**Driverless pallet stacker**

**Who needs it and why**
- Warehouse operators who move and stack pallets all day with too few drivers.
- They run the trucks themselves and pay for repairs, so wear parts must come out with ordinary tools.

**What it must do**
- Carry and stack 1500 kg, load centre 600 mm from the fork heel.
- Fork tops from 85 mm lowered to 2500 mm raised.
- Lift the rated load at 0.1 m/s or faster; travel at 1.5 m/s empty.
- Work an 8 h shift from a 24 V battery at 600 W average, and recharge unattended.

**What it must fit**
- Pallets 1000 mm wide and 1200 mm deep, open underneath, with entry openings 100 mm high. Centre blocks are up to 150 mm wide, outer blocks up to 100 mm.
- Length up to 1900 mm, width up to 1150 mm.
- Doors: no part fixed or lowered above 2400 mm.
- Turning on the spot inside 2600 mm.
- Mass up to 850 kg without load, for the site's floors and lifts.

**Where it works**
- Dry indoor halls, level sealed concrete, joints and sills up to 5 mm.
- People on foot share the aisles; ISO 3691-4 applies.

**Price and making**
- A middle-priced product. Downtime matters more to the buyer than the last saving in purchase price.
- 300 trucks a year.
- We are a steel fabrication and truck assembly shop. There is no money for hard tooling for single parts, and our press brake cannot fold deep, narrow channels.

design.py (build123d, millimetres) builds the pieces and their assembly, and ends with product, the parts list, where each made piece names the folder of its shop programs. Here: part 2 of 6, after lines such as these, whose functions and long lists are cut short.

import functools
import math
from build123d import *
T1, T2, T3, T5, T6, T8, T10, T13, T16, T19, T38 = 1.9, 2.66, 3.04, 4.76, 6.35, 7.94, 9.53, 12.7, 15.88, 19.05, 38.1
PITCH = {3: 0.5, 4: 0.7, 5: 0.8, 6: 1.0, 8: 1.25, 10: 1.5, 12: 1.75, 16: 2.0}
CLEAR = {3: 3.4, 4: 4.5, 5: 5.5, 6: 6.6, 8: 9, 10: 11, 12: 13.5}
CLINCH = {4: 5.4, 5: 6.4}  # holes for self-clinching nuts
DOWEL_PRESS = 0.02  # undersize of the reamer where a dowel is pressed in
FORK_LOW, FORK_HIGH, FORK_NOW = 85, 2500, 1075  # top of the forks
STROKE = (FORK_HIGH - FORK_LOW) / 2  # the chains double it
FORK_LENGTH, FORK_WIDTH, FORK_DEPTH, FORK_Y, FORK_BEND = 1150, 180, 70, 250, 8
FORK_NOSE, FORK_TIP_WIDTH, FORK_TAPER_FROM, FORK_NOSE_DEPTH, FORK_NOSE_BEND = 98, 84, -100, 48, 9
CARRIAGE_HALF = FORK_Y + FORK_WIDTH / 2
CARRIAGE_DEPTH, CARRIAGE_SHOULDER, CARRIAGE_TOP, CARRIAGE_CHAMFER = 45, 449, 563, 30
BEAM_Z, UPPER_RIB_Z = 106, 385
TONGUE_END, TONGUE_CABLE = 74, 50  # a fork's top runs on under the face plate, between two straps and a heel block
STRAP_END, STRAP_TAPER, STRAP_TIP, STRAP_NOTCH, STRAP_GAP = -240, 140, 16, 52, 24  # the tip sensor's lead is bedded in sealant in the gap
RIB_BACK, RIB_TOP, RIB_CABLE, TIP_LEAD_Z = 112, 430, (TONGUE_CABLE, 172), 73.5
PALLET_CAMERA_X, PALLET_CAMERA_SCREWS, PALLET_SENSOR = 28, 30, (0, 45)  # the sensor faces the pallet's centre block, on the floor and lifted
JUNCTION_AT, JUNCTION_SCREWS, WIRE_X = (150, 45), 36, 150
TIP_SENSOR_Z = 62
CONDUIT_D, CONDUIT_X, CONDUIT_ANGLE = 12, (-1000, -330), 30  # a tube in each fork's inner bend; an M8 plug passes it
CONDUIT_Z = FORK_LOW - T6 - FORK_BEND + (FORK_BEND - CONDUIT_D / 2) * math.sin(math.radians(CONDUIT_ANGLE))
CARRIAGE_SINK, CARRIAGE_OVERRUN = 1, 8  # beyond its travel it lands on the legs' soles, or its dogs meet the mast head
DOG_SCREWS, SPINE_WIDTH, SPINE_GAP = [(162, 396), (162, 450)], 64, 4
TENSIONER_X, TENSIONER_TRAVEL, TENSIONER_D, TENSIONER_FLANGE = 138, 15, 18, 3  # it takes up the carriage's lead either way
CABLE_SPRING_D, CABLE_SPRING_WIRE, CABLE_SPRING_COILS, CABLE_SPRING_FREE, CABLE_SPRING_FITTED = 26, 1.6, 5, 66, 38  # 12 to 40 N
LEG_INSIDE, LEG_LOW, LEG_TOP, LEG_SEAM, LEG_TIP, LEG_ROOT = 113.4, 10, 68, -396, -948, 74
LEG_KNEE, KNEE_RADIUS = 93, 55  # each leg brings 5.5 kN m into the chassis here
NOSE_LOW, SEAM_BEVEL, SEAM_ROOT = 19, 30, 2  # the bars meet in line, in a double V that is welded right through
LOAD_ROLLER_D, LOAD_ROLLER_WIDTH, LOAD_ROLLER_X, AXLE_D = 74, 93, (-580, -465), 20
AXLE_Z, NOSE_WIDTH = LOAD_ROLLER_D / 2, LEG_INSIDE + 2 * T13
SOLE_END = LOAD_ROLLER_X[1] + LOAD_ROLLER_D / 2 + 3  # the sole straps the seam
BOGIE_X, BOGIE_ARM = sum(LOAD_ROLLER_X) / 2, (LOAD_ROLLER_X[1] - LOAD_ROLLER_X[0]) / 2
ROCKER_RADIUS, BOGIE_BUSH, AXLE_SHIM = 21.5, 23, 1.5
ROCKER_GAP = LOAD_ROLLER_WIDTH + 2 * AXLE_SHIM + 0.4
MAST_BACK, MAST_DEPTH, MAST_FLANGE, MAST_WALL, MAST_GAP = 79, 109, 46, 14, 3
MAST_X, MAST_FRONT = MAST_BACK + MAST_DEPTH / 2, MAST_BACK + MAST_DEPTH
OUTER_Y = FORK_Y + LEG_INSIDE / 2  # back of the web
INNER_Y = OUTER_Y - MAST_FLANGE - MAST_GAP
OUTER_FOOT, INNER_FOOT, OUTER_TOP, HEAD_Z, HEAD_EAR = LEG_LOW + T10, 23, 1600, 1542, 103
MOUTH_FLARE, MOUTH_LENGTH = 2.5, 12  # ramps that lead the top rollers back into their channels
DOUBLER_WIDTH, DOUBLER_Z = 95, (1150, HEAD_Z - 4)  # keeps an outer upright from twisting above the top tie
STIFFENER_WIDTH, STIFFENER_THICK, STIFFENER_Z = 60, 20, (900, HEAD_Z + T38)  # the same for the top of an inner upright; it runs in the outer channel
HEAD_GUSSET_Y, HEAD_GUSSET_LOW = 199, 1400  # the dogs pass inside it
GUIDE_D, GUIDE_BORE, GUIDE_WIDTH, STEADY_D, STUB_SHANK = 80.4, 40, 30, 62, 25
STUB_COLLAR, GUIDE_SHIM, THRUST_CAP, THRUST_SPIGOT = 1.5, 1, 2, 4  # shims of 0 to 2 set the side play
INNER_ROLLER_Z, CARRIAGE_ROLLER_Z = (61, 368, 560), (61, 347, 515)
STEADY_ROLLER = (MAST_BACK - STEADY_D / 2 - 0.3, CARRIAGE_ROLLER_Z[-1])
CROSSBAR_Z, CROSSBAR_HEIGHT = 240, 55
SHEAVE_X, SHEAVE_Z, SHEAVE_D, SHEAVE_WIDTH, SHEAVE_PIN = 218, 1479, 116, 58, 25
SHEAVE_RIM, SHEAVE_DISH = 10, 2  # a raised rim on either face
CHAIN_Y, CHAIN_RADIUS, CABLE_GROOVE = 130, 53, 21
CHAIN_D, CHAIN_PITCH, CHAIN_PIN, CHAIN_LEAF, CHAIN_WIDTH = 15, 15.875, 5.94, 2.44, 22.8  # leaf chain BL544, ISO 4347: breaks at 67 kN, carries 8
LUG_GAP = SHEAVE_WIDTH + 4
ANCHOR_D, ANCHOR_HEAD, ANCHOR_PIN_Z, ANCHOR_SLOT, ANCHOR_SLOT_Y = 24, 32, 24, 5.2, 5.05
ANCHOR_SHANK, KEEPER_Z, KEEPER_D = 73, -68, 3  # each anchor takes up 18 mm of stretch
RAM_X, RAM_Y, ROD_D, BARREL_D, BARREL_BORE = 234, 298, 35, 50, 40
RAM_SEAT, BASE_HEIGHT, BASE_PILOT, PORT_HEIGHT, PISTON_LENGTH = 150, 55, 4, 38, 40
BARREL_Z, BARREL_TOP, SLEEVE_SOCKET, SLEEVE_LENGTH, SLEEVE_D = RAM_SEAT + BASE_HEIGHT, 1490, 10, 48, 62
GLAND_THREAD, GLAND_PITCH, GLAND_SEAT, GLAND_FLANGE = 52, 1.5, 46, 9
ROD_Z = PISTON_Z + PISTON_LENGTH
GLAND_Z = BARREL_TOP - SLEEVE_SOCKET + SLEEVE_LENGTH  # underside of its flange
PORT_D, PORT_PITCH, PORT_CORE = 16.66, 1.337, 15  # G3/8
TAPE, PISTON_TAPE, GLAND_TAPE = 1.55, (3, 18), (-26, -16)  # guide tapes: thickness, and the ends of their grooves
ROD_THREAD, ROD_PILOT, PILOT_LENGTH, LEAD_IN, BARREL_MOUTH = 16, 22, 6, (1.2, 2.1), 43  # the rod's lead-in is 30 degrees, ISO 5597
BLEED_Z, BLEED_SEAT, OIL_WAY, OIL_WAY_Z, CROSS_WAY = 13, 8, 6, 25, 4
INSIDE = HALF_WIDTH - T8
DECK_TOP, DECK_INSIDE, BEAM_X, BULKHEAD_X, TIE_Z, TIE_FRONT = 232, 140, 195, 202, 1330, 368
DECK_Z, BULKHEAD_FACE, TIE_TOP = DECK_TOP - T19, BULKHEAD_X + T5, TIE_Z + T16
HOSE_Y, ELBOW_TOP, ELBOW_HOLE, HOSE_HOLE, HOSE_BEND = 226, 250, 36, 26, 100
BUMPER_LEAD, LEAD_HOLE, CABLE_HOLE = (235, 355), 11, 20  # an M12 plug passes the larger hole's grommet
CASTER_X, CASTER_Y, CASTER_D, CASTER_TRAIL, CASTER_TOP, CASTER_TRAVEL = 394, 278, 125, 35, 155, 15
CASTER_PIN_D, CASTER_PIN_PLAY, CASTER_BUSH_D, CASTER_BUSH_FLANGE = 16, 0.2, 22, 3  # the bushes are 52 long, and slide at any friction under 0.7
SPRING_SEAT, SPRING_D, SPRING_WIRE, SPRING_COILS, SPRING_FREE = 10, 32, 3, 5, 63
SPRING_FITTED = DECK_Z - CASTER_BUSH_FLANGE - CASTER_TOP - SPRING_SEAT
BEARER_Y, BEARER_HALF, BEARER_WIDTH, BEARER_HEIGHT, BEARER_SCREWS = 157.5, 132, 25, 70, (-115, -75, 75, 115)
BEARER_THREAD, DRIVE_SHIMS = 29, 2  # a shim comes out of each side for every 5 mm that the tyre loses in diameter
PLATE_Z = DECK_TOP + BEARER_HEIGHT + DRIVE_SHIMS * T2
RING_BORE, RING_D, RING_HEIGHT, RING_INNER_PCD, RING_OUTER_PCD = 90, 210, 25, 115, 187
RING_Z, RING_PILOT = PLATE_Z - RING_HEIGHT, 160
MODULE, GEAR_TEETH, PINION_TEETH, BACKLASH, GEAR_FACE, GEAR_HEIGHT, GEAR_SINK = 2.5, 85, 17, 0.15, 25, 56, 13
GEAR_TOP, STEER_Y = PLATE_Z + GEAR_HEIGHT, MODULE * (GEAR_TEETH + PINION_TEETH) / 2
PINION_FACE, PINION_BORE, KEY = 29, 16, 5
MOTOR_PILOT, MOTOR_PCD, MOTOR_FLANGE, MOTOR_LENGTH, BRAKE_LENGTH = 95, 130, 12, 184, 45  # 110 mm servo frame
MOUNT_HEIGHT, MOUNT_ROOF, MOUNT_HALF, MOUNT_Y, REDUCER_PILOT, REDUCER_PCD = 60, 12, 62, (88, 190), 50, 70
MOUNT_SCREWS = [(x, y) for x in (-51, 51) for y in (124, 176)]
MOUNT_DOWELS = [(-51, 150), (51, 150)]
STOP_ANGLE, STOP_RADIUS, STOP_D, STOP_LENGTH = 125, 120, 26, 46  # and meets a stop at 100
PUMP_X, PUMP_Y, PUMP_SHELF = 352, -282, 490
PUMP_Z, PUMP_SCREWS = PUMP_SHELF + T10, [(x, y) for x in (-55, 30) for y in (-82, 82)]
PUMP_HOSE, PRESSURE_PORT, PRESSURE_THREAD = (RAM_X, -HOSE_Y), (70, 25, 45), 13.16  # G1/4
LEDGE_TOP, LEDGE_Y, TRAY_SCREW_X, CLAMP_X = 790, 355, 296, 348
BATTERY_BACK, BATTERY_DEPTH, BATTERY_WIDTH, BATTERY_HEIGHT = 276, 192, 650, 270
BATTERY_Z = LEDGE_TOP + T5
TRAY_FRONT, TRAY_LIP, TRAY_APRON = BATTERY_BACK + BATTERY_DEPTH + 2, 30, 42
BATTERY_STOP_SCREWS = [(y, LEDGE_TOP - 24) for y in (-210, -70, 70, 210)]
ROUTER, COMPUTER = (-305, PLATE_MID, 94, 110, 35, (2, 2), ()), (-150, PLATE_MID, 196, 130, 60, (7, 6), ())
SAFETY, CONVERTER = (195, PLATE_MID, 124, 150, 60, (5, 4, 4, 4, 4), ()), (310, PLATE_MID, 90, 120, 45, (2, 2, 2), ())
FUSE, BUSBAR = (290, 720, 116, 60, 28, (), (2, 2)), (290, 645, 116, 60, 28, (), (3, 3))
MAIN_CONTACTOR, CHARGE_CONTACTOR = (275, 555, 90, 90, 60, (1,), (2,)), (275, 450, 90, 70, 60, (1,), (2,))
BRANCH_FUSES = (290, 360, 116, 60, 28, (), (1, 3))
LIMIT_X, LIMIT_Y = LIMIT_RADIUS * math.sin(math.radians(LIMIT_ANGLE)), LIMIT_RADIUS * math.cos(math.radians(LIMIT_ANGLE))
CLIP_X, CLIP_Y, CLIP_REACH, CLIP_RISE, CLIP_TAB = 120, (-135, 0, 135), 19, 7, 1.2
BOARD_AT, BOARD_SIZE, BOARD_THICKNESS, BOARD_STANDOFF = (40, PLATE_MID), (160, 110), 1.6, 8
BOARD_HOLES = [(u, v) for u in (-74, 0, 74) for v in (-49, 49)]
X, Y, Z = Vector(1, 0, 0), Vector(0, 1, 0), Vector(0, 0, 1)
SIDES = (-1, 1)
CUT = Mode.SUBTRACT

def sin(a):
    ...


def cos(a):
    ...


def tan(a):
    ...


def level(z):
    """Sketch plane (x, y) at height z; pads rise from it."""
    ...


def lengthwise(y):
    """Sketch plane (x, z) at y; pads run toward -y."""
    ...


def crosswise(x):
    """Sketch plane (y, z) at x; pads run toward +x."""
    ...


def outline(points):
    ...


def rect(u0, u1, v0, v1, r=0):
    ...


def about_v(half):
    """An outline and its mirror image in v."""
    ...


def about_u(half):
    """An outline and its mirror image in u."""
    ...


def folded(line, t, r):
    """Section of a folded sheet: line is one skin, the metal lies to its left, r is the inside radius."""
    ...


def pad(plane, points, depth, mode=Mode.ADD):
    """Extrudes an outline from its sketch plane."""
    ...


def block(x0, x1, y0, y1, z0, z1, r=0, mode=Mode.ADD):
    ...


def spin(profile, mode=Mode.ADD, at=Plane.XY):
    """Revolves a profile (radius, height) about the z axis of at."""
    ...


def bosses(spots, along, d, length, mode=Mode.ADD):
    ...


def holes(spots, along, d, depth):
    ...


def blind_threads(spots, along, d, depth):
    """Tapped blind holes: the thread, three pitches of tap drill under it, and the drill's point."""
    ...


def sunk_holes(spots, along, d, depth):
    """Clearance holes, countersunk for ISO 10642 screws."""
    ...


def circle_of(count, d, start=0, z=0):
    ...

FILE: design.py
def make_drive_bearer():
    with BuildPart() as bar:
        block(-BEARER_HALF, BEARER_HALF, -BEARER_WIDTH / 2, BEARER_WIDTH / 2, 0, BEARER_HEIGHT)
        blind_threads([(x, 0, BEARER_HEIGHT) for x in BEARER_SCREWS], -Z, 12, BEARER_THREAD)
    return bar.part


def make_drive_shim():
    """Lies on a bearer, and draws out sideways when the drive plate's screws are slackened."""
    half, slot = BEARER_WIDTH / 2, CLEAR[12] / 2
    with BuildPart() as shim:
        block(-BEARER_HALF, BEARER_HALF, -half, half, 0, T2, 2)
        for x in BEARER_SCREWS:
            block(x - slot, x + slot, -BEARER_WIDTH, slot, 0, T2, 6, CUT)
    return shim.part


def make_pump_shelf():
    front, inner = PUMP_X + 45, PUMP_Y + 102
    with BuildPart() as shelf:
        pad(level(PUMP_SHELF), [(BULKHEAD_FACE, -INSIDE), (front - 3, -INSIDE), (front, PUMP_Y - 68, 4), (PUMP_X - 82, PUMP_Y - 68, 10), (PUMP_X - 82, PUMP_Y + 68, 10), (front, PUMP_Y + 68, 4),
                                (front, inner, 8), (BULKHEAD_FACE, inner), (BULKHEAD_FACE, -RAM_Y + 28), (RAM_X + 28, -RAM_Y + 28, 27), (RAM_X + 28, -RAM_Y - 28, 27), (BULKHEAD_FACE, -RAM_Y - 28)], T10)
        holes([(PUMP_X + x, PUMP_Y + y, PUMP_SHELF) for x, y in PUMP_SCREWS], Z, 8, T10)
        holes([(*PUMP_HOSE, PUMP_SHELF)], Z, HOSE_HOLE, T10)
    return shelf.part


def make_battery_ledge():
    with BuildPart() as ledge:
        pad(level(-T13 / 2), [(270, INSIDE), (270, LEDGE_Y - 22, 8), (372, LEDGE_Y - 22, 8), (372, INSIDE)], T13)
        holes([(TRAY_SCREW_X, LEDGE_Y, -T13 / 2)], Z, 8, T13)
        holes([(CLAMP_X, LEDGE_Y, -T13 / 2)], Z, CLEAR[8], T13)
    return ledge.part


# ---------------------------------------------------------------- legs
def seam_bevels(way):
    """Bevels both faces of a bar that runs from the leg's seam toward +x (way = 1) or -x."""
    run = way * (T13 - SEAM_ROOT) / 2 * tan(SEAM_BEVEL)
    for s in SIDES:
        pad(level(LEG_LOW), [(LEG_SEAM, s * SEAM_ROOT / 2), (LEG_SEAM + run, s * T13 / 2), (LEG_SEAM, s * T13 / 2)], LEG_TOP - LEG_LOW, CUT)


def make_leg_bar(bevelled=True):
    with BuildPart() as bar:
        pad(lengthwise(T13 / 2), [(LEG_SEAM, LEG_LOW), (MAST_FRONT, LEG_LOW), (BEAM_X, 30), (BEAM_X, DECK_Z), (LEG_KNEE + 25, DECK_Z), (LEG_KNEE, LEG_TOP, KNEE_RADIUS), (LEG_SEAM, LEG_TOP)], T13)
        if bevelled:
            seam_bevels(1)
    return bar.part


def make_leg_plate():
    """The top of a leg; its tongue bears on the outer upright."""
    half, tongue = LEG_INSIDE / 2, LEG_INSIDE / 2 - MAST_FLANGE
    with BuildPart() as plate:
        pad(level(-T10 / 2), [(LEG_SEAM, -half), (LEG_ROOT, -half), (LEG_ROOT, tongue - 5), (MAST_BACK, tongue), (MAST_BACK, half), (LEG_SEAM, half)], T10)
    return plate.part


def make_leg_sole():
    """The bottom of a leg; it runs on under the mast, and past the seam between the nose bars."""
    with BuildPart() as plate:
        block(SOLE_END, MAST_FRONT, -LEG_INSIDE / 2, LEG_INSIDE / 2, LEG_LOW, OUTER_FOOT)
    return plate.part


def make_nose_bar(bevelled=True):
    top, tip = LEG_TOP - T6, LEG_TIP + T8
    with BuildPart() as bar:
        pad(lengthwise(T13 / 2), [(tip, NOSE_LOW), (-780, LEG_LOW), (LEG_SEAM, LEG_LOW), (LEG_SEAM, top), (tip, top)], T13)
        holes([(BOGIE_X, T13 / 2, AXLE_Z)], -Y, AXLE_D, T13)
        holes([(BOGIE_X, 0, LEG_LOW)], Z, 6, AXLE_Z - LEG_LOW)
        if bevelled:
            seam_bevels(-1)
    return bar.part


def make_nose_plate():
    with BuildPart() as plate:
        block(LEG_TIP + T8, LEG_SEAM, -NOSE_WIDTH / 2, NOSE_WIDTH / 2, LEG_TOP - T6, LEG_TOP)
        for x in LOAD_ROLLER_X:
            block(x - 36, x + 36, -LOAD_ROLLER_WIDTH / 2 - 4, LOAD_ROLLER_WIDTH / 2 + 4, 0, LEG_TOP, 5, CUT)
    return plate.part


def make_nose_cap():
    with BuildPart() as cap:
        pad(crosswise(LEG_TIP), rect(-NOSE_WIDTH / 2, NOSE_WIDTH / 2, NOSE_LOW, LEG_TOP, 3), T8)
    return cap.part


def turned(profile):
    with BuildPart() as piece:
        spin(profile)
    return piece.part


AXLE_SEAT, AXLE_GROOVE = AXLE_D - 0.02, 17
BOGIE_WIDTH = ROCKER_GAP + 2 * T8


def both_ends(end, length):
    return [*end, *[(radius, length - z) for radius, z in reversed(end)]]


def bogie_pin_profile(stock=0):
    """A set screw stands in the groove at either end; stock is left for grinding."""
    r, near, far = AXLE_SEAT / 2 + stock, T13 / 2 - 3.3, T13 / 2 + 3.3
    return both_ends([(0, 0), (AXLE_D / 2 - 1, 0), (r, 1 + stock), (r, near), (AXLE_GROOVE / 2, near), (AXLE_GROOVE / 2, far), (r, far)], NOSE_WIDTH)


def axle_profile(stock=0):
    """It slides through both rockers, and a set screw stands in the groove at either end; stock is left for grinding."""
    r, near, far = AXLE_SEAT / 2 + stock, T8 / 2 - 2.2, T8 / 2 + 2.2
    return both_ends([(0, 0), (AXLE_D / 2 - 0.6, 0), (r, 0.6 + stock), (r, near), (AXLE_GROOVE / 2, near), (AXLE_GROOVE / 2, far), (r, far)], BOGIE_WIDTH)


def make_bogie_pin():
    return turned(bogie_pin_profile())


def make_load_axle():
    return turned(axle_profile())


def make_rocker():
    with BuildPart() as rocker:
        with BuildSketch():
            SlotCenterToCenter(2 * BOGIE_ARM, 2 * ROCKER_RADIUS)
        extrude(amount=T8)
        holes([(0, 0, 0)], Z, BOGIE_BUSH, T8)
        holes([(s * BOGIE_ARM, 0, 0) for s in SIDES], Z, AXLE_D, T8)
        for s in SIDES:  # M4, for the axles' set screws
            holes([(s * (BOGIE_ARM + ROCKER_RADIUS + 1), 0, T8 / 2)], -s * X, 4, ROCKER_RADIUS + 1)
    return rocker.part


# ---------------------------------------------------------------- mast
def upright(foot, top, stubs=()):
    """A mast channel; the back of its web is y = 0 and it opens toward -y."""
    half, groove = MAST_DEPTH / 2, MAST_DEPTH / 2 - MAST_WALL
    with BuildPart() as channel:
        pad(level(foot), about_u([(half, 0), (half, -MAST_FLANGE), (groove, -MAST_FLANGE), (groove, -MAST_WALL)]), top - foot)
        pad(lengthwise(-MAST_WALL), about_u([(groove, top - MOUTH_LENGTH), (groove + MOUTH_FLARE, top)]), MAST_FLANGE - MAST_WALL, CUT)
        if stubs:
            holes([(0, 0, z) for z in stubs], -Y, STUB_SHANK, MAST_WALL)
    return channel.part


def make_outer_upright():
    return upright(OUTER_FOOT, OUTER_TOP)


def make_inner_upright():
    return upright(INNER_FOOT, HEAD_Z + T38, INNER_ROLLER_Z)


def web_bar(width, t, ends):
    """A flat bar that is welded along both edges to the back of a channel's web."""
    with BuildPart() as bar:
        pad(lengthwise(t), rect(-width / 2, width / 2, *ends), t)
    return bar.part


def make_web_doubler():
    return web_bar(DOUBLER_WIDTH, T13, DOUBLER_Z)


def make_web_stiffener():
    return web_bar(STIFFENER_WIDTH, STIFFENER_THICK, STIFFENER_Z)


def make_mast_head():
    """Welded to the inner uprights' front flanges; when it is down, its ears reach round the outer uprights."""
    half = [(RAM_X + 20, 150), (RAM_X + 26, RAM_Y + 24, 20), (MAST_FRONT, RAM_Y + 30), (HEAD_EAR, RAM_Y + 24, 4), (HEAD_EAR, OUTER_Y + MAST_GAP),
            (MAST_FRONT + MAST_GAP, OUTER_Y + MAST_GAP, 3), (MAST_FRONT + MAST_GAP, INNER_Y + 1), (MAST_FRONT, INNER_Y - 2)]
    with BuildPart() as head:
        pad(level(HEAD_Z), about_v(half), T38)
        sunk_holes([(RAM_X, s * RAM_Y, HEAD_Z + T38) for s in SIDES], -Z, 12, T38)
    return head.part


def make_head_gusset():
    """Lies on an inner upright's front flange, and leads the head's bending into it."""
    edge, middle = INNER_Y - 2, INNER_Y - MAST_FLANGE / 2
    with BuildPart() as gusset:
        pad(crosswise(-T10 / 2), [(HEAD_GUSSET_Y, HEAD_Z), (edge, HEAD_Z), (edge, HEAD_Z - 42), (middle + 6, HEAD_GUSSET_LOW, 4), (middle - 6, HEAD_GUSSET_LOW, 4), (HEAD_GUSSET_Y, HEAD_Z - 22)], T10)
    return gusset.part


def make_mast_crossbar():
    with BuildPart() as bar:
        pad(crosswise(MAST_FRONT), rect(8 - INNER_Y, INNER_Y - 8, CROSSBAR_Z, CROSSBAR_Z + CROSSBAR_HEIGHT, 5), T10)
    return bar.part


def make_sheave_lug():
    with BuildPart() as lug:
        pad(lengthwise(T13 / 2), about_u([(28, HEAD_Z - SHEAVE_Z), (28, -28, 27)]), T13)
        holes([(0, T13 / 2, 0)], -Y, SHEAVE_PIN, T13)
    return lug.part


SHEAVE_BEARING = (SHEAVE_PIN, 62, 17)  # 6305


def sheave_profile():
    """Chain tread between two cable grooves, in which the mast head, 5 mm above the rim, keeps the lead; an N7 bore for two bearings against a lip, and a DIN 472 groove."""
    half, rim, tread, seat, width = SHEAVE_WIDTH / 2, SHEAVE_D / 2, CHAIN_RADIUS - CHAIN_D / 2, SHEAVE_BEARING[1] / 2 - 0.015, SHEAVE_BEARING[2]
    side = [(tread, 12), (rim, 12), (rim, CABLE_GROOVE - 4.5), (CHAIN_RADIUS - 3.1, CABLE_GROOVE - 4.5), (CHAIN_RADIUS - 3.1, CABLE_GROOVE + 4.5), (rim, CABLE_GROOVE + 4.5), (rim, half - 1), (rim - 1, half)]
    web = half - SHEAVE_DISH
    side += [(rim - SHEAVE_RIM, half), (rim - SHEAVE_RIM - SHEAVE_DISH, web)]
    bore = [(seat + 1, web), (seat, web - 1), (seat, width + 2.15), (32.5, width + 2.15), (32.5, width), (seat, width), (seat, -width), (27, -width), (27, -web)]
    return [*[(r, -z) for r, z in reversed(side)], *side, *bore]


def make_sheave():
    return turned(sheave_profile())


PIN_GRIP = LUG_GAP + 2 * T13 + 0.4
SHEAVE_PIN_PROFILE = [(0, -5), (15.5, -5), (16, -4.5), (16, 0), (12.49, 0), (12.49, PIN_GRIP), (11.95, PIN_GRIP), (11.95, PIN_GRIP + 1.3), (12.49, PIN_GRIP + 1.3),
                      (12.49, PIN_GRIP + 4), (11.49, PIN_GRIP + 5), (0, PIN_GRIP + 5)]  # groove for DIN 471-25
SHEAVE_SPACER_PROFILE = rect(SHEAVE_PIN / 2 + 0.25, 17, 0, LUG_GAP / 2 - SHEAVE_BEARING[2] - 0.3)


def make_sheave_pin():
    return turned(SHEAVE_PIN_PROFILE)


def make_sheave_spacer():
    return turned(SHEAVE_SPACER_PROFILE)


def blind_profile(d, depth, z, way):
    """Points of a tapped blind hole on the axis, from its mouth at z inward."""
    core, floor = (d - PITCH[d]) / 2, depth + 3 * PITCH[d]
    return [(r, z + way * h) for r, h in [(d / 2, 0), (d / 2, depth), (core, depth), (core, floor), (0, floor + core / tan(59))]]


STUB_END, STUB_THREAD, STUB_RADIUS = STUB_COLLAR + GUIDE_WIDTH - THRUST_SPIGOT - 0.1, 14, GUIDE_BORE / 2 - 0.01
COLLAR_D, SHANK_RADIUS, CAP_SPIGOT, CAP_RADIUS = GUIDE_BORE + 10, STUB_SHANK / 2 - 0.05, GUIDE_BORE / 2 - 0.05, GUIDE_BORE / 2 + 3
STUB_PROFILE = [(0, -12), (SHANK_RADIUS - 4, -12), (SHANK_RADIUS, -8), (SHANK_RADIUS, 0), (COLLAR_D / 2, 0), (COLLAR_D / 2, STUB_COLLAR), (STUB_RADIUS, STUB_COLLAR), (STUB_RADIUS, STUB_END - 1),
                (STUB_RADIUS - 1, STUB_END), *blind_profile(6, STUB_THREAD, STUB_END, -1)]
THRUST_CAP_PROFILE = [(3.3, -THRUST_SPIGOT), (CAP_SPIGOT - 0.45, -THRUST_SPIGOT), (CAP_SPIGOT, 0.45 - THRUST_SPIGOT), (CAP_SPIGOT, 0), (CAP_RADIUS, 0), (CAP_RADIUS, 0.7), (CAP_RADIUS - 3, THRUST_CAP),
                      (7.3, THRUST_CAP), (3.3, THRUST_CAP - 4)]


def make_roller_stub():
    """Welded from behind, in the groove that its chamfer leaves."""
    return turned(STUB_PROFILE)


def make_thrust_cap():
    """Holds a guide roller on its stub and takes side thrust against the channel's web."""
    return turned(THRUST_CAP_PROFILE)


ANCHOR_PROFILE = [(0, -ANCHOR_SHANK), (4.8, -ANCHOR_SHANK), (6, 1.2 - ANCHOR_SHANK), (6, 0), (ANCHOR_D / 2, 0), (ANCHOR_D / 2, ANCHOR_HEAD - 1), (ANCHOR_D / 2 - 1, ANCHOR_HEAD), (0, ANCHOR_HEAD)]
ANCHOR_FLOOR = ANCHOR_PIN_Z - 9


def make_chain_anchor():
    """Three fingers between the chain's inner leaves put the clevis pin in fourfold shear."""
    with BuildPart() as anchor:
        spin(ANCHOR_PROFILE)
        for s in SIDES:
            block(-15, 15, s * ANCHOR_SLOT_Y - ANCHOR_SLOT / 2, s * ANCHOR_SLOT_Y + ANCHOR_SLOT / 2, ANCHOR_FLOOR, ANCHOR_HEAD, mode=CUT)
        holes([(0, -15, ANCHOR_PIN_Z)], Y, 6, 30)
        holes([(-15, 0, KEEPER_Z)], X, KEEPER_D, 30)  # for the pin that keeps the nut on
    return anchor.part


# ---------------------------------------------------------------- lift cylinders
WELD_BEVEL = 4  # the base's weld lies in this groove, flush with the barrel
BASE_PROFILE = [*blind_profile(12, 19, 0, 1)[::-1], (BARREL_D / 2 - 1, 0), (BARREL_D / 2, 1), (BARREL_D / 2, BASE_HEIGHT - WELD_BEVEL), (BARREL_D / 2 - WELD_BEVEL, BASE_HEIGHT),
                (BARREL_BORE / 2 - 0.2, BASE_HEIGHT), (BARREL_BORE / 2 - 0.2, BASE_HEIGHT + BASE_PILOT), (10, BASE_HEIGHT + BASE_PILOT), (4, BASE_HEIGHT + BASE_PILOT - 6), (4, PORT_HEIGHT - 4), (0, PORT_HEIGHT - 4 - 4 / tan(59))]
PORT_FLAT, PORT_DEPTH, SPANNER_D, SPANNER_DEPTH, GLAND_PINS, PISTON_PINS = 22, 12, 4.2, 4.5, 53, 26
SLEEVE_PROFILE = [(BARREL_D / 2 + 0.15, 0), (SLEEVE_D / 2 - 1, 0), (SLEEVE_D / 2, 1), (SLEEVE_D / 2, SLEEVE_LENGTH), (GLAND_THREAD / 2, SLEEVE_LENGTH), (GLAND_THREAD / 2, SLEEVE_LENGTH - 17),
                  (GLAND_THREAD / 2 + 0.3, SLEEVE_LENGTH - 17), (GLAND_THREAD / 2 + 0.3, SLEEVE_LENGTH - 21), (GLAND_SEAT / 2 + 1, SLEEVE_LENGTH - 21), (GLAND_SEAT / 2, SLEEVE_LENGTH - 23.5),
                  (GLAND_SEAT / 2, SLEEVE_SOCKET), (BARREL_D / 2 + 0.15, SLEEVE_SOCKET)]
GLAND_NOSE = ROD_Z + STROKE - GLAND_Z  # the piston meets it at full stroke
ROD_SEAL, WIPER, O_RING_Z = (-13, -6), (GLAND_FLANGE - 4, GLAND_FLANGE), -30
GLAND_BORE, GLAND_GROOVE = ROD_D / 2 + 0.2, ROD_D / 2 + TAPE + 0.03
GLAND_PROFILE = [(GLAND_BORE, GLAND_NOSE), (19, GLAND_NOSE), (19.7, GLAND_NOSE + 1), (19.7, -37), (22.3, -37), (22.95, -36), (22.95, O_RING_Z - 1.6), (21, O_RING_Z - 1.6), (21, O_RING_Z + 1.6), (22.95, O_RING_Z + 1.6),
                 (22.95, -18), (24.8, -18), (GLAND_THREAD / 2, -16.8), (GLAND_THREAD / 2, -3.5), (24.8, -3.5), (24.8, 0), (SLEEVE_D / 2, 0), (SLEEVE_D / 2, GLAND_FLANGE - 1), (SLEEVE_D / 2 - 1, GLAND_FLANGE),
                 (21.5, WIPER[1]), (21.5, WIPER[0]), (GLAND_BORE, WIPER[0]), (GLAND_BORE, ROD_SEAL[1]), (21.5, ROD_SEAL[1]), (21.5, ROD_SEAL[0]), (GLAND_BORE, ROD_SEAL[0]),
                 (GLAND_BORE, GLAND_TAPE[1]), (GLAND_GROOVE, GLAND_TAPE[1]), (GLAND_GROOVE, GLAND_TAPE[0]), (GLAND_BORE, GLAND_TAPE[0])]
PISTON_RADIUS, PISTON_GROOVE, PILOT_END = BARREL_BORE / 2 - 0.5, BARREL_BORE / 2 - TAPE - 0.03, PISTON_LENGTH + PILOT_LENGTH
SPIGOT_END, SPIGOT_NECK, PILOT_RADIUS = PILOT_END + 22, ROD_THREAD / 2 - 1.5, ROD_PILOT / 2 - 0.02

PISTON_PROFILE = [(0, OIL_WAY_Z + 3 + OIL_WAY / 2 / tan(59)), (OIL_WAY / 2, OIL_WAY_Z + 3), (OIL_WAY / 2, 0), (PISTON_RADIUS - 1, 0), (PISTON_RADIUS, 1), (PISTON_RADIUS, PISTON_TAPE[0]), (PISTON_GROOVE, PISTON_TAPE[0]),
                  (PISTON_GROOVE, PISTON_TAPE[1]), (PISTON_RADIUS, PISTON_TAPE[1]), (PISTON_RADIUS, PISTON_LENGTH - 0.3), (PISTON_RADIUS - 0.3, PISTON_LENGTH), (PILOT_RADIUS, PISTON_LENGTH), (PILOT_RADIUS, PILOT_END - 0.5),
                  (PILOT_RADIUS - 0.5, PILOT_END), (SPIGOT_NECK, PILOT_END), (SPIGOT_NECK, PILOT_END + 4), (ROD_THREAD / 2, PILOT_END + 4), (ROD_THREAD / 2, SPIGOT_END - 1.5), (SPIGOT_NECK, SPIGOT_END), (0, SPIGOT_END)]
ROD_LENGTH, BARREL_LENGTH, PILOT_DEPTH = HEAD_Z - ROD_Z, BARREL_TOP - BARREL_Z, PILOT_LENGTH + 1
ROD_TAPPED = SPIGOT_END - PISTON_LENGTH + 3
ROD_PROFILE = [*blind_profile(ROD_THREAD, ROD_TAPPED, 0, 1)[:0:-1], (ROD_THREAD / 2, PILOT_DEPTH + (ROD_PILOT - ROD_THREAD) / 2 / tan(59)), (ROD_PILOT / 2, PILOT_DEPTH), (ROD_PILOT / 2, 0), (ROD_D / 2, 0),
               (ROD_D / 2, ROD_LENGTH - LEAD_IN[1]), (ROD_D / 2 - LEAD_IN[0], ROD_LENGTH), *blind_profile(12, 25, ROD_LENGTH, -1)]
BARREL_PROFILE = [(BARREL_BORE / 2, 0), (BARREL_D / 2, 0), (BARREL_D / 2, BARREL_LENGTH), (BARREL_MOUTH / 2, BARREL_LENGTH), (BARREL_BORE / 2, BARREL_LENGTH - (BARREL_MOUTH - BARREL_BORE) / 2)]
BLEED_PORT = Plane((0, SLEEVE_D / 2, BLEED_Z), x_dir=X, z_dir=Y)


def make_cylinder_base():
    with BuildPart() as base:
        spin(BASE_PROFILE)
        block(-20, 20, -30, -PORT_FLAT, PORT_HEIGHT - 13, PORT_HEIGHT + 13, mode=CUT)
        core = PORT_CORE / 2
        spin([(0, 0), (PORT_D / 2, 0), (PORT_D / 2, PORT_DEPTH), (core, PORT_DEPTH), (core, PORT_DEPTH + 4), (0, PORT_DEPTH + 4 + core / tan(59))], CUT, Plane((0, -PORT_FLAT, PORT_HEIGHT), z_dir=Y))  # G3/8
    return base.part


def make_cylinder_barrel():
    return turned(BARREL_PROFILE)


def make_gland_sleeve():
    """The bleed screw opens under the gland's O-ring."""
    wall = (SLEEVE_D - GLAND_SEAT) / 2 + 1
    with BuildPart() as socket:
        spin(SLEEVE_PROFILE)
        spin([(0, -wall), (2.5, -wall), (2.5, 2.5 - BLEED_SEAT / 2), (BLEED_SEAT / 2, 0), (0, 0)], CUT, BLEED_PORT)
    return socket.part


def spanner_holes(spots, way):
    for spot in spots:
        spin([(0, 0), (SPANNER_D / 2, 0), (SPANNER_D / 2, SPANNER_DEPTH), (0, SPANNER_DEPTH + SPANNER_D / 2 / tan(59))], CUT, Plane(spot, z_dir=way))


def make_cylinder_gland():
    with BuildPart() as gland:
        spin(GLAND_PROFILE)
        spanner_holes(circle_of(2, GLAND_PINS, z=GLAND_FLANGE), -Z)
    return gland.part


def make_piston():
    """Centred in the rod by its pilot, and screwed home with thread lock; the oil passes through it."""
    with BuildPart() as piston:
        spin(PISTON_PROFILE)
        holes([(0, -BARREL_BORE / 2, OIL_WAY_Z)], Y, CROSS_WAY, BARREL_BORE)
        spanner_holes(circle_of(2, PISTON_PINS), Z)
    return piston.part


def make_piston_rod():
    return turned(ROD_PROFILE)


# ---------------------------------------------------------------- carriage and forks
FORK_BOTTOM, NOSE_X = FORK_LOW - FORK_DEPTH, FORK_NOSE - FORK_LENGTH
CARRIAGE_OUTLINE = [(CARRIAGE_HALF, CARRIAGE_SHOULDER), (CARRIAGE_HALF - (CARRIAGE_TOP - CARRIAGE_SHOULDER) * tan(CARRIAGE_CHAMFER), CARRIAGE_TOP)]
RIB_Y = [FORK_Y + s * (FORK_WIDTH / 2 - T6 - T10 / 2) for s in SIDES]
RIB_END = CARRIAGE_HALF - T6 - 1
BEAM_HALF, BEAM_END = RIB_Y[0] - T10 / 2, MAST_FRONT - 3
FORK_FLAT, TONGUE_HALF, FLANGE_TOP = FORK_WIDTH / 2 - T6 - FORK_BEND, FORK_WIDTH / 2 - T6 - T10, FORK_LOW - T6 - FORK_BEND
STRAP_Z, HEEL_TOP = FORK_LOW - T6 - T8, FORK_LOW + T19
UPPER_RIB_NOTCH = [(T10, UPPER_RIB_Z + T13), (CARRIAGE_DEPTH, UPPER_RIB_Z + T13), (CARRIAGE_DEPTH, UPPER_RIB_Z), (T10, UPPER_RIB_Z)]


def fork_edge(x):
    """Height of the fork's tapered lower edge."""
    return FORK_BOTTOM + (FORK_DEPTH - FORK_NOSE_DEPTH) * (FORK_TAPER_FROM - x) / (FORK_TAPER_FROM - NOSE_X)


def nose_line():
    shoulder = FORK_FLAT - 4
    return about_v([(NOSE_X - 4, shoulder), (-FORK_LENGTH, FORK_TIP_WIDTH / 2)])


def make_fork():
    """Top and flanges run on past the heel: the top as a tongue between the ribs, the flanges along their outsides. The 8 mm fillet at the heel has its toes ground."""
    half = FORK_WIDTH / 2
    with BuildPart() as fork:
        pad(crosswise(NOSE_X), folded(about_u([(half, FORK_BOTTOM), (half, FORK_LOW)]), T6, FORK_BEND), T10 - NOSE_X)
        pad(lengthwise(half), [(FORK_TAPER_FROM, FORK_BOTTOM), (NOSE_X, fork_edge(NOSE_X)), (NOSE_X, FORK_BOTTOM)], FORK_WIDTH, CUT)
        root, tip = nose_line()[:2]
        pad(level(FORK_LOW - T6), about_v([(NOSE_X, root[1]), root, (*tip, T6 + FORK_NOSE_BEND)]), T6)
        for y in (-half, half - T6):
            block(T10, CARRIAGE_DEPTH, y, y + T6, FORK_BOTTOM, FLANGE_TOP)
        block(T10, TONGUE_END, -TONGUE_HALF, TONGUE_HALF, FORK_LOW - T6, FORK_LOW)
        holes([(TONGUE_CABLE, 0, FORK_LOW)], -Z, CABLE_HOLE, T6)
    return fork.part


def make_fork_nose():
    top, low = FORK_LOW - T6, fork_edge(NOSE_X)
    root, tip = (Vector(*p) for p in nose_line()[:2])
    with BuildPart() as nose:
        pad(level(low), folded(nose_line(), T6, FORK_NOSE_BEND), top - low)
        run = (tip - root).normalized()
        out, flat = run.cross(Z), (tip - root).length - 12
        lead_in = Plane(root, x_dir=run, z_dir=out) * outline([(0, low), (flat, low + 9), (flat, low)])
        for face in (lead_in, lead_in.mirror(Plane.XZ)):
            extrude(face, amount=T6 + 1, both=True, mode=CUT)
        edge = [root + run * flat + out * k for k in (2, -10)]
        pad(level(low), about_v([(-FORK_LENGTH - 10, edge[0].Y), *[(p.X, p.Y) for p in edge]]), 9, CUT)
        holes([(-FORK_LENGTH, 0, TIP_SENSOR_Z)], X, 18, T6)
    return nose.part


def make_heel_strap():
    """Lies on a rib's arm, and doubles the fork's top where it crowds into the heel; welded all round."""
    knee = LEG_INSIDE / 2 - MAST_GAP  # its tail is notched for the leg's knee
    with BuildPart() as strap:
        pad(level(-T8 / 2), [(STRAP_END, FORK_FLAT), (T10, FORK_FLAT), (T10, TONGUE_HALF), (STRAP_NOTCH, TONGUE_HALF), (STRAP_NOTCH, knee, 4), (TONGUE_END, knee), (TONGUE_END, STRAP_GAP / 2),
                             (STRAP_END + STRAP_TAPER, STRAP_GAP / 2, 60), (STRAP_END, FORK_FLAT - STRAP_TIP, 6)], T8)
    return strap.part


def make_heel_block():
    """Lies on a fork's tongue, and spreads its pull to both ribs and the roller plate."""
    with BuildPart() as heel:
        block(T10, TONGUE_END, -TONGUE_HALF, TONGUE_HALF, FORK_LOW, HEEL_TOP)
        holes([(TONGUE_CABLE, 0, FORK_LOW)], Z, CABLE_HOLE, T19)
    return heel.part


def rib_outline(*back):
    """An L that stiffens a fork's flange and rises behind the face plate."""
    arm = CONDUIT_Z - CONDUIT_D / 2
    return [(T10, STRAP_Z), (STRAP_END - 10, STRAP_Z, 20), (STRAP_END - 50, arm, 20), (-760, arm, 5), (-760, fork_edge(-760)), (FORK_TAPER_FROM, FORK_BOTTOM), *back, (68, RIB_TOP, 10), (T10, RIB_TOP), *UPPER_RIB_NOTCH]


RIB_HOLDS = [(-650, T10 / 2, 48), (28, T10 / 2, 330)]  # they hold a rib down while its edges are broken


def make_fork_rib():
    with BuildPart() as rib:
        pad(lengthwise(T10 / 2), rib_outline((RIB_BACK, FORK_BOTTOM, 15), (RIB_BACK, 140, 60)), T10)
        holes(RIB_HOLDS, -Y, CLEAR[6], T10)
    return rib.part


def make_inner_fork_rib():
    """It runs on past the chain's anchor, and carries the anchor beam along its whole side."""
    with BuildPart() as rib:
        pad(lengthwise(T10 / 2), rib_outline((BEAM_END, FORK_BOTTOM, 40), (BEAM_END, 150, 25), (RIB_BACK, 225, 80)), T10)
        holes([(RIB_CABLE[0], T10 / 2, RIB_CABLE[1])], -Y, CABLE_HOLE, T10)
        holes(RIB_HOLDS, -Y, CLEAR[6], T10)
    return rib.part


def make_roller_plate():
    front, top, foot = MAST_FRONT - 10, CARRIAGE_TOP - 13, OUTER_FOOT + CARRIAGE_SINK  # the foot lands on the leg's sole before the fork meets the rollers
    with BuildPart() as plate:
        pad(lengthwise(T13 / 2), [(T10, HEEL_TOP), (TONGUE_END, HEEL_TOP), (TONGUE_END, STRAP_Z + 2), (TONGUE_END + 20, foot, 15), (front, foot, 25), (front, top, 25), (T10, top), *UPPER_RIB_NOTCH], T13)
        holes([(x, T13 / 2, z) for x, z in [STEADY_ROLLER, *[(MAST_X, z) for z in CARRIAGE_ROLLER_Z]]], -Y, STUB_SHANK, T13)
        holes([(x, T13 / 2, z) for x, z in DOG_SCREWS], -Y, 10, T13)
        holes([(RIB_CABLE[0], T13 / 2, RIB_CABLE[1])], -Y, CABLE_HOLE, T13)
    return plate.part


def make_roller_spine():
    """Runs in the inner channel between the two lower rollers, whose overhangs twist the roller plate opposite ways."""
    low, high = CARRIAGE_ROLLER_Z[:2]
    with BuildPart() as spine:
        pad(lengthwise(T19 / 2), rect(-SPINE_WIDTH / 2, SPINE_WIDTH / 2, low + 34, high - 34), T19)
        holes([(0, T19 / 2, z) for z in (low, high)], -Y, GUIDE_D + 2 * SPINE_GAP, T19)
    return spine.part


def make_carriage_dog():
    """Screwed on once the carriage is in the mast. Its nose meets the mast head while the middle rollers are still 5 mm short of the ramps."""
    (x, high), top, chin = DOG_SCREWS[1], HEAD_Z - STROKE - CARRIAGE_OVERRUN, CROSSBAR_Z + CROSSBAR_HEIGHT + 4
    with BuildPart() as dog:
        pad(lengthwise(T13 / 2), [(x - 20, chin, 8), (MAST_FRONT + 10, chin), (MAST_FRONT + 10, top), (MAST_FRONT - 4, top, 3), (MAST_FRONT - 4, high + 18, 8), (x - 20, high + 18, 8)], T13)
        holes([(x, T13 / 2, z) for x, z in DOG_SCREWS], -Y, CLEAR[10], T13)
    return dog.part


def make_fork_conduit():
    return sleeve(CONDUIT_D - 2, CONDUIT_D, CONDUIT_X[1] - CONDUIT_X[0])


TENSIONER_AT = (TENSIONER_X, CHAIN_Y - CABLE_GROOVE)
TENSIONER_STEP, TENSIONER_LENGTH = TENSIONER_FLANGE + CABLE_SPRING_FITTED - TENSIONER_TRAVEL, TENSIONER_FLANGE + CABLE_SPRING_FITTED + T19 + TENSIONER_TRAVEL
TENSIONER_BORE, TENSIONER_THREAD, TENSIONER_SHANK = 10.5, 10, TENSIONER_D / 2 - 0.12
TENSIONER_PROFILE = [(TENSIONER_BORE / 2, 0), (14.5, 0), (15, 0.5), (15, TENSIONER_FLANGE), (11, TENSIONER_FLANGE), (11, TENSIONER_STEP), (TENSIONER_SHANK, TENSIONER_STEP), (TENSIONER_SHANK, TENSIONER_LENGTH - 0.5),
                     (TENSIONER_SHANK - 0.5, TENSIONER_LENGTH), (6, TENSIONER_LENGTH), (6, TENSIONER_LENGTH - TENSIONER_THREAD), (TENSIONER_BORE / 2, TENSIONER_LENGTH - TENSIONER_THREAD)]


def make_cable_sleeve():
    """Slides in the anchor beam, pulled down by its spring; a gland in its top grips the carriage's lead, which hangs slack below it."""
    return turned(TENSIONER_PROFILE)


def make_cable_spring():
    return sleeve(CABLE_SPRING_D - 2 * CABLE_SPRING_WIRE, CABLE_SPRING_D, CABLE_SPRING_FITTED)


FACE_PLUGS = [(0, s * FORK_Y, UPPER_RIB_Z + T13 / 2) for s in SIDES]  # they hold the plate down while its edges are broken, and are plug-welded to the upper rib


def make_face_plate():
    between = FORK_Y - FORK_WIDTH / 2
    with BuildPart() as plate:
        pad(crosswise(0), about_u([(between, 26, 5), (between, FORK_LOW - 4), (CARRIAGE_HALF, FORK_LOW - 4), *[(*p, T6 + 8) for p in CARRIAGE_OUTLINE]]), T10)
        for s in SIDES:
            pad(crosswise(0), rect(s * between, s * CARRIAGE_HALF, 0, FORK_LOW, T6 + FORK_BEND), T10, CUT)
        pad(crosswise(0), rect(-125, 125, 175, 345, 25), T10, CUT)
        pad(crosswise(0), rect(-48, 48, 62, 102, 6), T10, CUT)
        holes([(0, *PALLET_SENSOR)], X, 18, T10)
        holes(FACE_PLUGS, X, CLEAR[6], T10)
    return plate.part


def make_carriage_rim():
    with BuildPart() as rim:
        pad(crosswise(T10), folded(about_u([(CARRIAGE_HALF, FLANGE_TOP), *CARRIAGE_OUTLINE]), T6, 8), CARRIAGE_DEPTH - T10)
    return rim.part


def make_anchor_beam():
    with BuildPart() as beam:
        block(T10, BEAM_END, -BEAM_HALF, BEAM_HALF, BEAM_Z, BEAM_Z + T19)
        block(58, 108, -105, 105, BEAM_Z, BEAM_Z + T19, 20, CUT)
        through = lambda spots, d: holes([(x, y, BEAM_Z) for x, y in spots], Z, d, T19)
        through([(SHEAVE_X - CHAIN_RADIUS, s * CHAIN_Y) for s in SIDES], CLEAR[12])
        through([(PALLET_CAMERA_X, s * PALLET_CAMERA_SCREWS) for s in SIDES], CLEAR[5])
        through([TENSIONER_AT], TENSIONER_D)
        through([(JUNCTION_AT[0], JUNCTION_AT[1] + s * JUNCTION_SCREWS) for s in SIDES] + [(WIRE_X, -15)], 5)
    return beam.part


def make_upper_rib():
    with BuildPart() as rib:
        block(T10, CARRIAGE_DEPTH, -RIB_END, RIB_END, UPPER_RIB_Z, UPPER_RIB_Z + T13)
    return rib.part


# ---------------------------------------------------------------- steering and casters
def make_drive_plate(bore=RING_PILOT):
    """Its bore centres the slewing ring and its dowels place the pinion, which leaves 0.2 to 0.4 mm of backlash."""
    with BuildPart() as plate:
        pad(level(PLATE_Z), rect(-130, 130, -176, MOUNT_Y[1] + 5, 12), T19)
        through = lambda spots, d: holes([(x, y, PLATE_Z) for x, y, *_ in spots], Z, d, T19)
        through([(0, 0)], bore)
        through(circle_of(8, RING_OUTER_PCD, 22.5), CLEAR[8])
        through([(x, s * BEARER_Y) for x in BEARER_SCREWS for s in SIDES] + STOP_SPOTS, CLEAR[12])
        through(MOUNT_SCREWS, 8)
        through(MOUNT_DOWELS, 6 - DOWEL_PRESS)
        through(LIMIT_SPOTS, 12)
        through([(CLIP_X, y) for y in CLIP_Y], 5)
    return plate.part


STOP_SPOTS = [(s * STOP_RADIUS * sin(STOP_ANGLE), STOP_RADIUS * cos(STOP_ANGLE)) for s in SIDES]
LIMIT_SPOTS = [(s * LIMIT_X, LIMIT_Y) for s in SIDES]


def teeth(count):
    """Outline of a 20 degree involute gear with a tooth on +x."""  # the hob's tip rounds the roots
    pitch = MODULE * count / 2
    base, tip, root = pitch * cos(20), pitch + MODULE, pitch - 1.25 * MODULE
    roll = lambda r: math.degrees(math.sqrt(max((r / base) ** 2 - 1, 0))) - math.degrees(math.acos(min(base / r, 1)))
    half = lambda r: math.degrees((math.pi * MODULE / 2 - BACKLASH) / 2 / pitch) + roll(pitch) - roll(r)
    spot = lambda r, a: Vector(r * cos(a), r * sin(a))
    start = max(base, root)
    radii = [start + (tip - start) * k / 4 for k in range(5)]
    edges = []
    for k in range(count):
        mid, step = k * 360 / count, 360 / count
        for s in SIDES:
            edges.append(Edge.make_spline([spot(r, mid + s * half(r)) for r in radii]))
            if start > root:
                edges.append(Edge.make_line(spot(root, mid + s * half(start)), spot(start, mid + s * half(start))))
        edges.append(Edge.make_three_point_arc(spot(tip, mid - half(tip)), spot(tip, mid), spot(tip, mid + half(tip))))
        edges.append(Edge.make_three_point_arc(spot(root, mid + half(start)), spot(root, mid + step / 2), spot(root, mid + step - half(start))))
    return Face(Wire(edges))


GEAR_RADIUS, PINION_RADIUS, GEAR_RIM = MODULE * (GEAR_TEETH / 2 + 1), MODULE * (PINION_TEETH / 2 + 1), GEAR_HEIGHT - GEAR_FACE
GEAR_PILOT, GEAR_SPIGOT, GEAR_SEAT = 5, RING_BORE - 0.04, MOTOR_PILOT + 0.04
PINION_PROFILE = [(PINION_BORE / 2 + 0.5, 0), (PINION_RADIUS, 0), (PINION_RADIUS, PINION_FACE), (PINION_BORE / 2 + 0.5, PINION_FACE), (PINION_BORE / 2, PINION_FACE - 0.5), (PINION_BORE / 2, 0.5)]
KEYWAY = PINION_BORE / 2 + 2.3  # DIN 6885


def gear_profile(stock=0):
    """stock is left on the spigot for the slewing ring and in the motor's seat, which are ground."""
    spigot, seat, floor = GEAR_SPIGOT / 2 + stock, GEAR_SEAT / 2 - stock, GEAR_HEIGHT - GEAR_PILOT
    return [(30, -GEAR_PILOT), (RING_BORE / 2 - 1, -GEAR_PILOT), (spigot, 1 + stock - GEAR_PILOT), (spigot, 0), (72, 0), (72, GEAR_RIM - 3), (75, GEAR_RIM), (GEAR_RADIUS, GEAR_RIM), (GEAR_RADIUS, GEAR_HEIGHT),
            (MOTOR_PILOT / 2 + 0.6, GEAR_HEIGHT), (seat, GEAR_HEIGHT - 0.6 - stock), (seat, floor), (30, floor)]


def make_steering_gear():
    """Turns on the slewing ring and carries the traction motor."""
    with BuildPart() as gear:
        extrude(level(-GEAR_PILOT) * teeth(GEAR_TEETH), amount=GEAR_HEIGHT + GEAR_PILOT, dir=Z)
        spin([(r + (r == GEAR_RADIUS), z) for r, z in gear_profile()], Mode.INTERSECT)
        holes(circle_of(8, RING_INNER_PCD, 22.5), Z, CLEAR[8], GEAR_HEIGHT)
        holes(circle_of(8, RING_INNER_PCD, 22.5, GEAR_HEIGHT), -Z, 14, GEAR_SINK)
        blind_threads(circle_of(4, MOTOR_PCD, 45, GEAR_HEIGHT), -Z, 8, 16)
    return gear.part


def make_steering_pinion():
    with BuildPart() as pinion:
        extrude(teeth(PINION_TEETH), amount=PINION_FACE, dir=Z)
        spin([(r + (r == PINION_RADIUS), z) for r, z in PINION_PROFILE], Mode.INTERSECT)
        block(0, KEYWAY, -KEY / 2, KEY / 2, 0, PINION_FACE, mode=CUT)
    return pinion.part


def make_pinion_washer():
    with BuildPart() as washer:
        bosses([(0, 0, 0)], Z, 28, T3)
        holes([(0, 0, 0)], Z, CLEAR[5], T3)
    return washer.part


MOUNT_VAULT = [(-MOUNT_HALF, 112), (-35, 112, 4), (-35, 164, 12), (35, 164, 12), (35, 112, 4), (MOUNT_HALF, 112)]  # room for gear and pinion
REDUCER_SPOTS = [(x, STEER_Y + y) for x, y, _ in circle_of(4, REDUCER_PCD, 45)]


def make_steering_mount():
    with BuildPart() as mount:
        block(-MOUNT_HALF, MOUNT_HALF, *MOUNT_Y, 0, MOUNT_HEIGHT)
        pad(level(0), [*MOUNT_VAULT, (MOUNT_HALF, MOUNT_Y[0]), (-MOUNT_HALF, MOUNT_Y[0])], MOUNT_HEIGHT - MOUNT_ROOF, CUT)
        holes([(0, STEER_Y, MOUNT_HEIGHT)], -Z, REDUCER_PILOT, MOUNT_ROOF)
        holes([(x, y, MOUNT_HEIGHT) for x, y in REDUCER_SPOTS], -Z, CLEAR[6], MOUNT_ROOF)
        holes([(x, y, 0) for x, y in MOUNT_SCREWS], Z, CLEAR[8], MOUNT_HEIGHT)
        for x, y in MOUNT_DOWELS:
            spin([(0, 0), (3, 0), (3, 11), (2.9, 11), (2.9, 13), (0, 13 + 2.9 / tan(59))], CUT, Plane((x, y, 0), z_dir=Z))
    return mount.part


STOP_PIN_PROFILE = [(0, -STOP_LENGTH), (STOP_D / 2 - 1, -STOP_LENGTH), (STOP_D / 2, 1 - STOP_LENGTH), (STOP_D / 2, -0.5), (STOP_D / 2 - 0.5, 0), *blind_profile(12, 19, 0, -1)]


def make_steering_stop():
    return turned(STOP_PIN_PROFILE)


PIN_SHOULDER, PIN_RADIUS = DECK_TOP - CASTER_TOP, CASTER_PIN_D / 2 - CASTER_PIN_PLAY
CASTER_PIN_PROFILE = [*blind_profile(10, 17, 0, 1)[::-1], (SPRING_D / 2 - 0.5, 0), (SPRING_D / 2, 0.5), (SPRING_D / 2, SPRING_SEAT), (PIN_RADIUS, SPRING_SEAT), (PIN_RADIUS, PIN_SHOULDER - 0.6),
                      (PIN_RADIUS - 0.6, PIN_SHOULDER), (3.9, PIN_SHOULDER), (3.9, PIN_SHOULDER + 2), (5, PIN_SHOULDER + 2), (5, PIN_SHOULDER + 16), (4, PIN_SHOULDER + 17), (0, PIN_SHOULDER + 17)]
BUSH_NOSE, BUSH_SEAT = SPRING_SEAT + CASTER_TRAVEL + CASTER_TOP - DECK_Z, CASTER_BUSH_D / 2 + 0.03
CASTER_BUSH_PROFILE = [(CASTER_PIN_D / 2, BUSH_NOSE), (CASTER_BUSH_D / 2 - 0.5, BUSH_NOSE), (CASTER_BUSH_D / 2, BUSH_NOSE + 0.5), (CASTER_BUSH_D / 2, -CASTER_BUSH_FLANGE), (SPRING_D / 2, -CASTER_BUSH_FLANGE),
                       (SPRING_D / 2, 0), (BUSH_SEAT, 0), (BUSH_SEAT, T19 - 0.6), (BUSH_SEAT - 0.6, T19), (CASTER_PIN_D / 2, T19)]


def make_caster_pin():
    """Seats a spring and slides in its bush between its foot and its nut. It hangs in the bush, which places it, when the caster is screwed to it."""
    return turned(CASTER_PIN_PROFILE)


def make_caster_bush():
    """Pressed into the deck from below; it reaches down inside the spring, which bears on its flange."""
    return turned(CASTER_BUSH_PROFILE)


def sleeve(bore, d, length, z=0):
    return turned(rect(bore / 2, d / 2, z, z + length))


def make_grommet(hole, length):
    """A ribbed push-in sleeve; z = 0 is the face of the plate."""
    return turned([(hole / 2 - 2, -length), (hole / 2 - 0.5, -length), (hole / 2 + 0.15, 1.5 - length), (hole / 2 + 0.15, 0), (hole / 2 + 2.5, 0), (hole / 2 + 2.5, 2, 1), (hole / 2 - 2, 2, 1)])


def make_caster_spring():
    return sleeve(SPRING_D - 2 * SPRING_WIRE, SPRING_D, SPRING_FITTED)


# ---------------------------------------------------------------- trays and panels
def make_battery_tray():
    """Lips hold the battery at the back and the sides; the apron in front carries a screwed stop."""
    back, front, half, lip = BATTERY_BACK - T5 - 5, TRAY_FRONT, BATTERY_WIDTH / 2, BATTERY_Z + TRAY_LIP
    with BuildPart() as tray:
        pad(lengthwise(half - 60), folded([(back, lip), (back, LEDGE_TOP), (front - T5, LEDGE_TOP), (front - T5, LEDGE_TOP - TRAY_APRON)], T5, 5), BATTERY_WIDTH - 120)
        pad(level(LEDGE_TOP), about_v([(front - 12, half - 4, 6), (376, half - 4, 6), (376, INSIDE - 8, 6), (back + 12, INSIDE - 8, 6)]), T5)
        pad(crosswise(388), folded(about_u([(-half - 6 - T5, lip), (-half - 6 - T5, LEDGE_TOP)]), T5, 5), 62)
        holes([(x, s * LEDGE_Y, LEDGE_TOP) for x in (TRAY_SCREW_X, CLAMP_X) for s in SIDES], Z, CLEAR[10], T5)
        holes([(front, y, z) for y, z in BATTERY_STOP_SCREWS], -X, CLINCH[5], T5)
    return tray.part


def make_battery_stop():
    with BuildPart() as stop:
        pad(crosswise(TRAY_FRONT), rect(-235, 235, LEDGE_TOP - TRAY_APRON, BATTERY_Z + TRAY_LIP, 8), T5)
        holes([(TRAY_FRONT, y, z) for y, z in BATTERY_STOP_SCREWS], X, CLEAR[5], T5)
    return stop.part


def make_battery_clamp():
    with BuildPart() as bar:
        pad(lengthwise(LEDGE_Y + 16), folded(about_u([(-22, 22), (-22, 0)]), T3, 3), 2 * LEDGE_Y + 32)
        holes([(0, s * LEDGE_Y, 0) for s in SIDES], Z, CLEAR[8], T3)
    return bar.part


BOARD_SPOTS = [(BOARD_AT[0] + u, BOARD_AT[1] + v) for u, v in BOARD_HOLES]
PLATE_UNITS, POWER_UNITS = (ROUTER, COMPUTER, SAFETY, CONVERTER), (FUSE, BUSBAR, MAIN_CONTACTOR, CHARGE_CONTACTOR, BRANCH_FUSES)
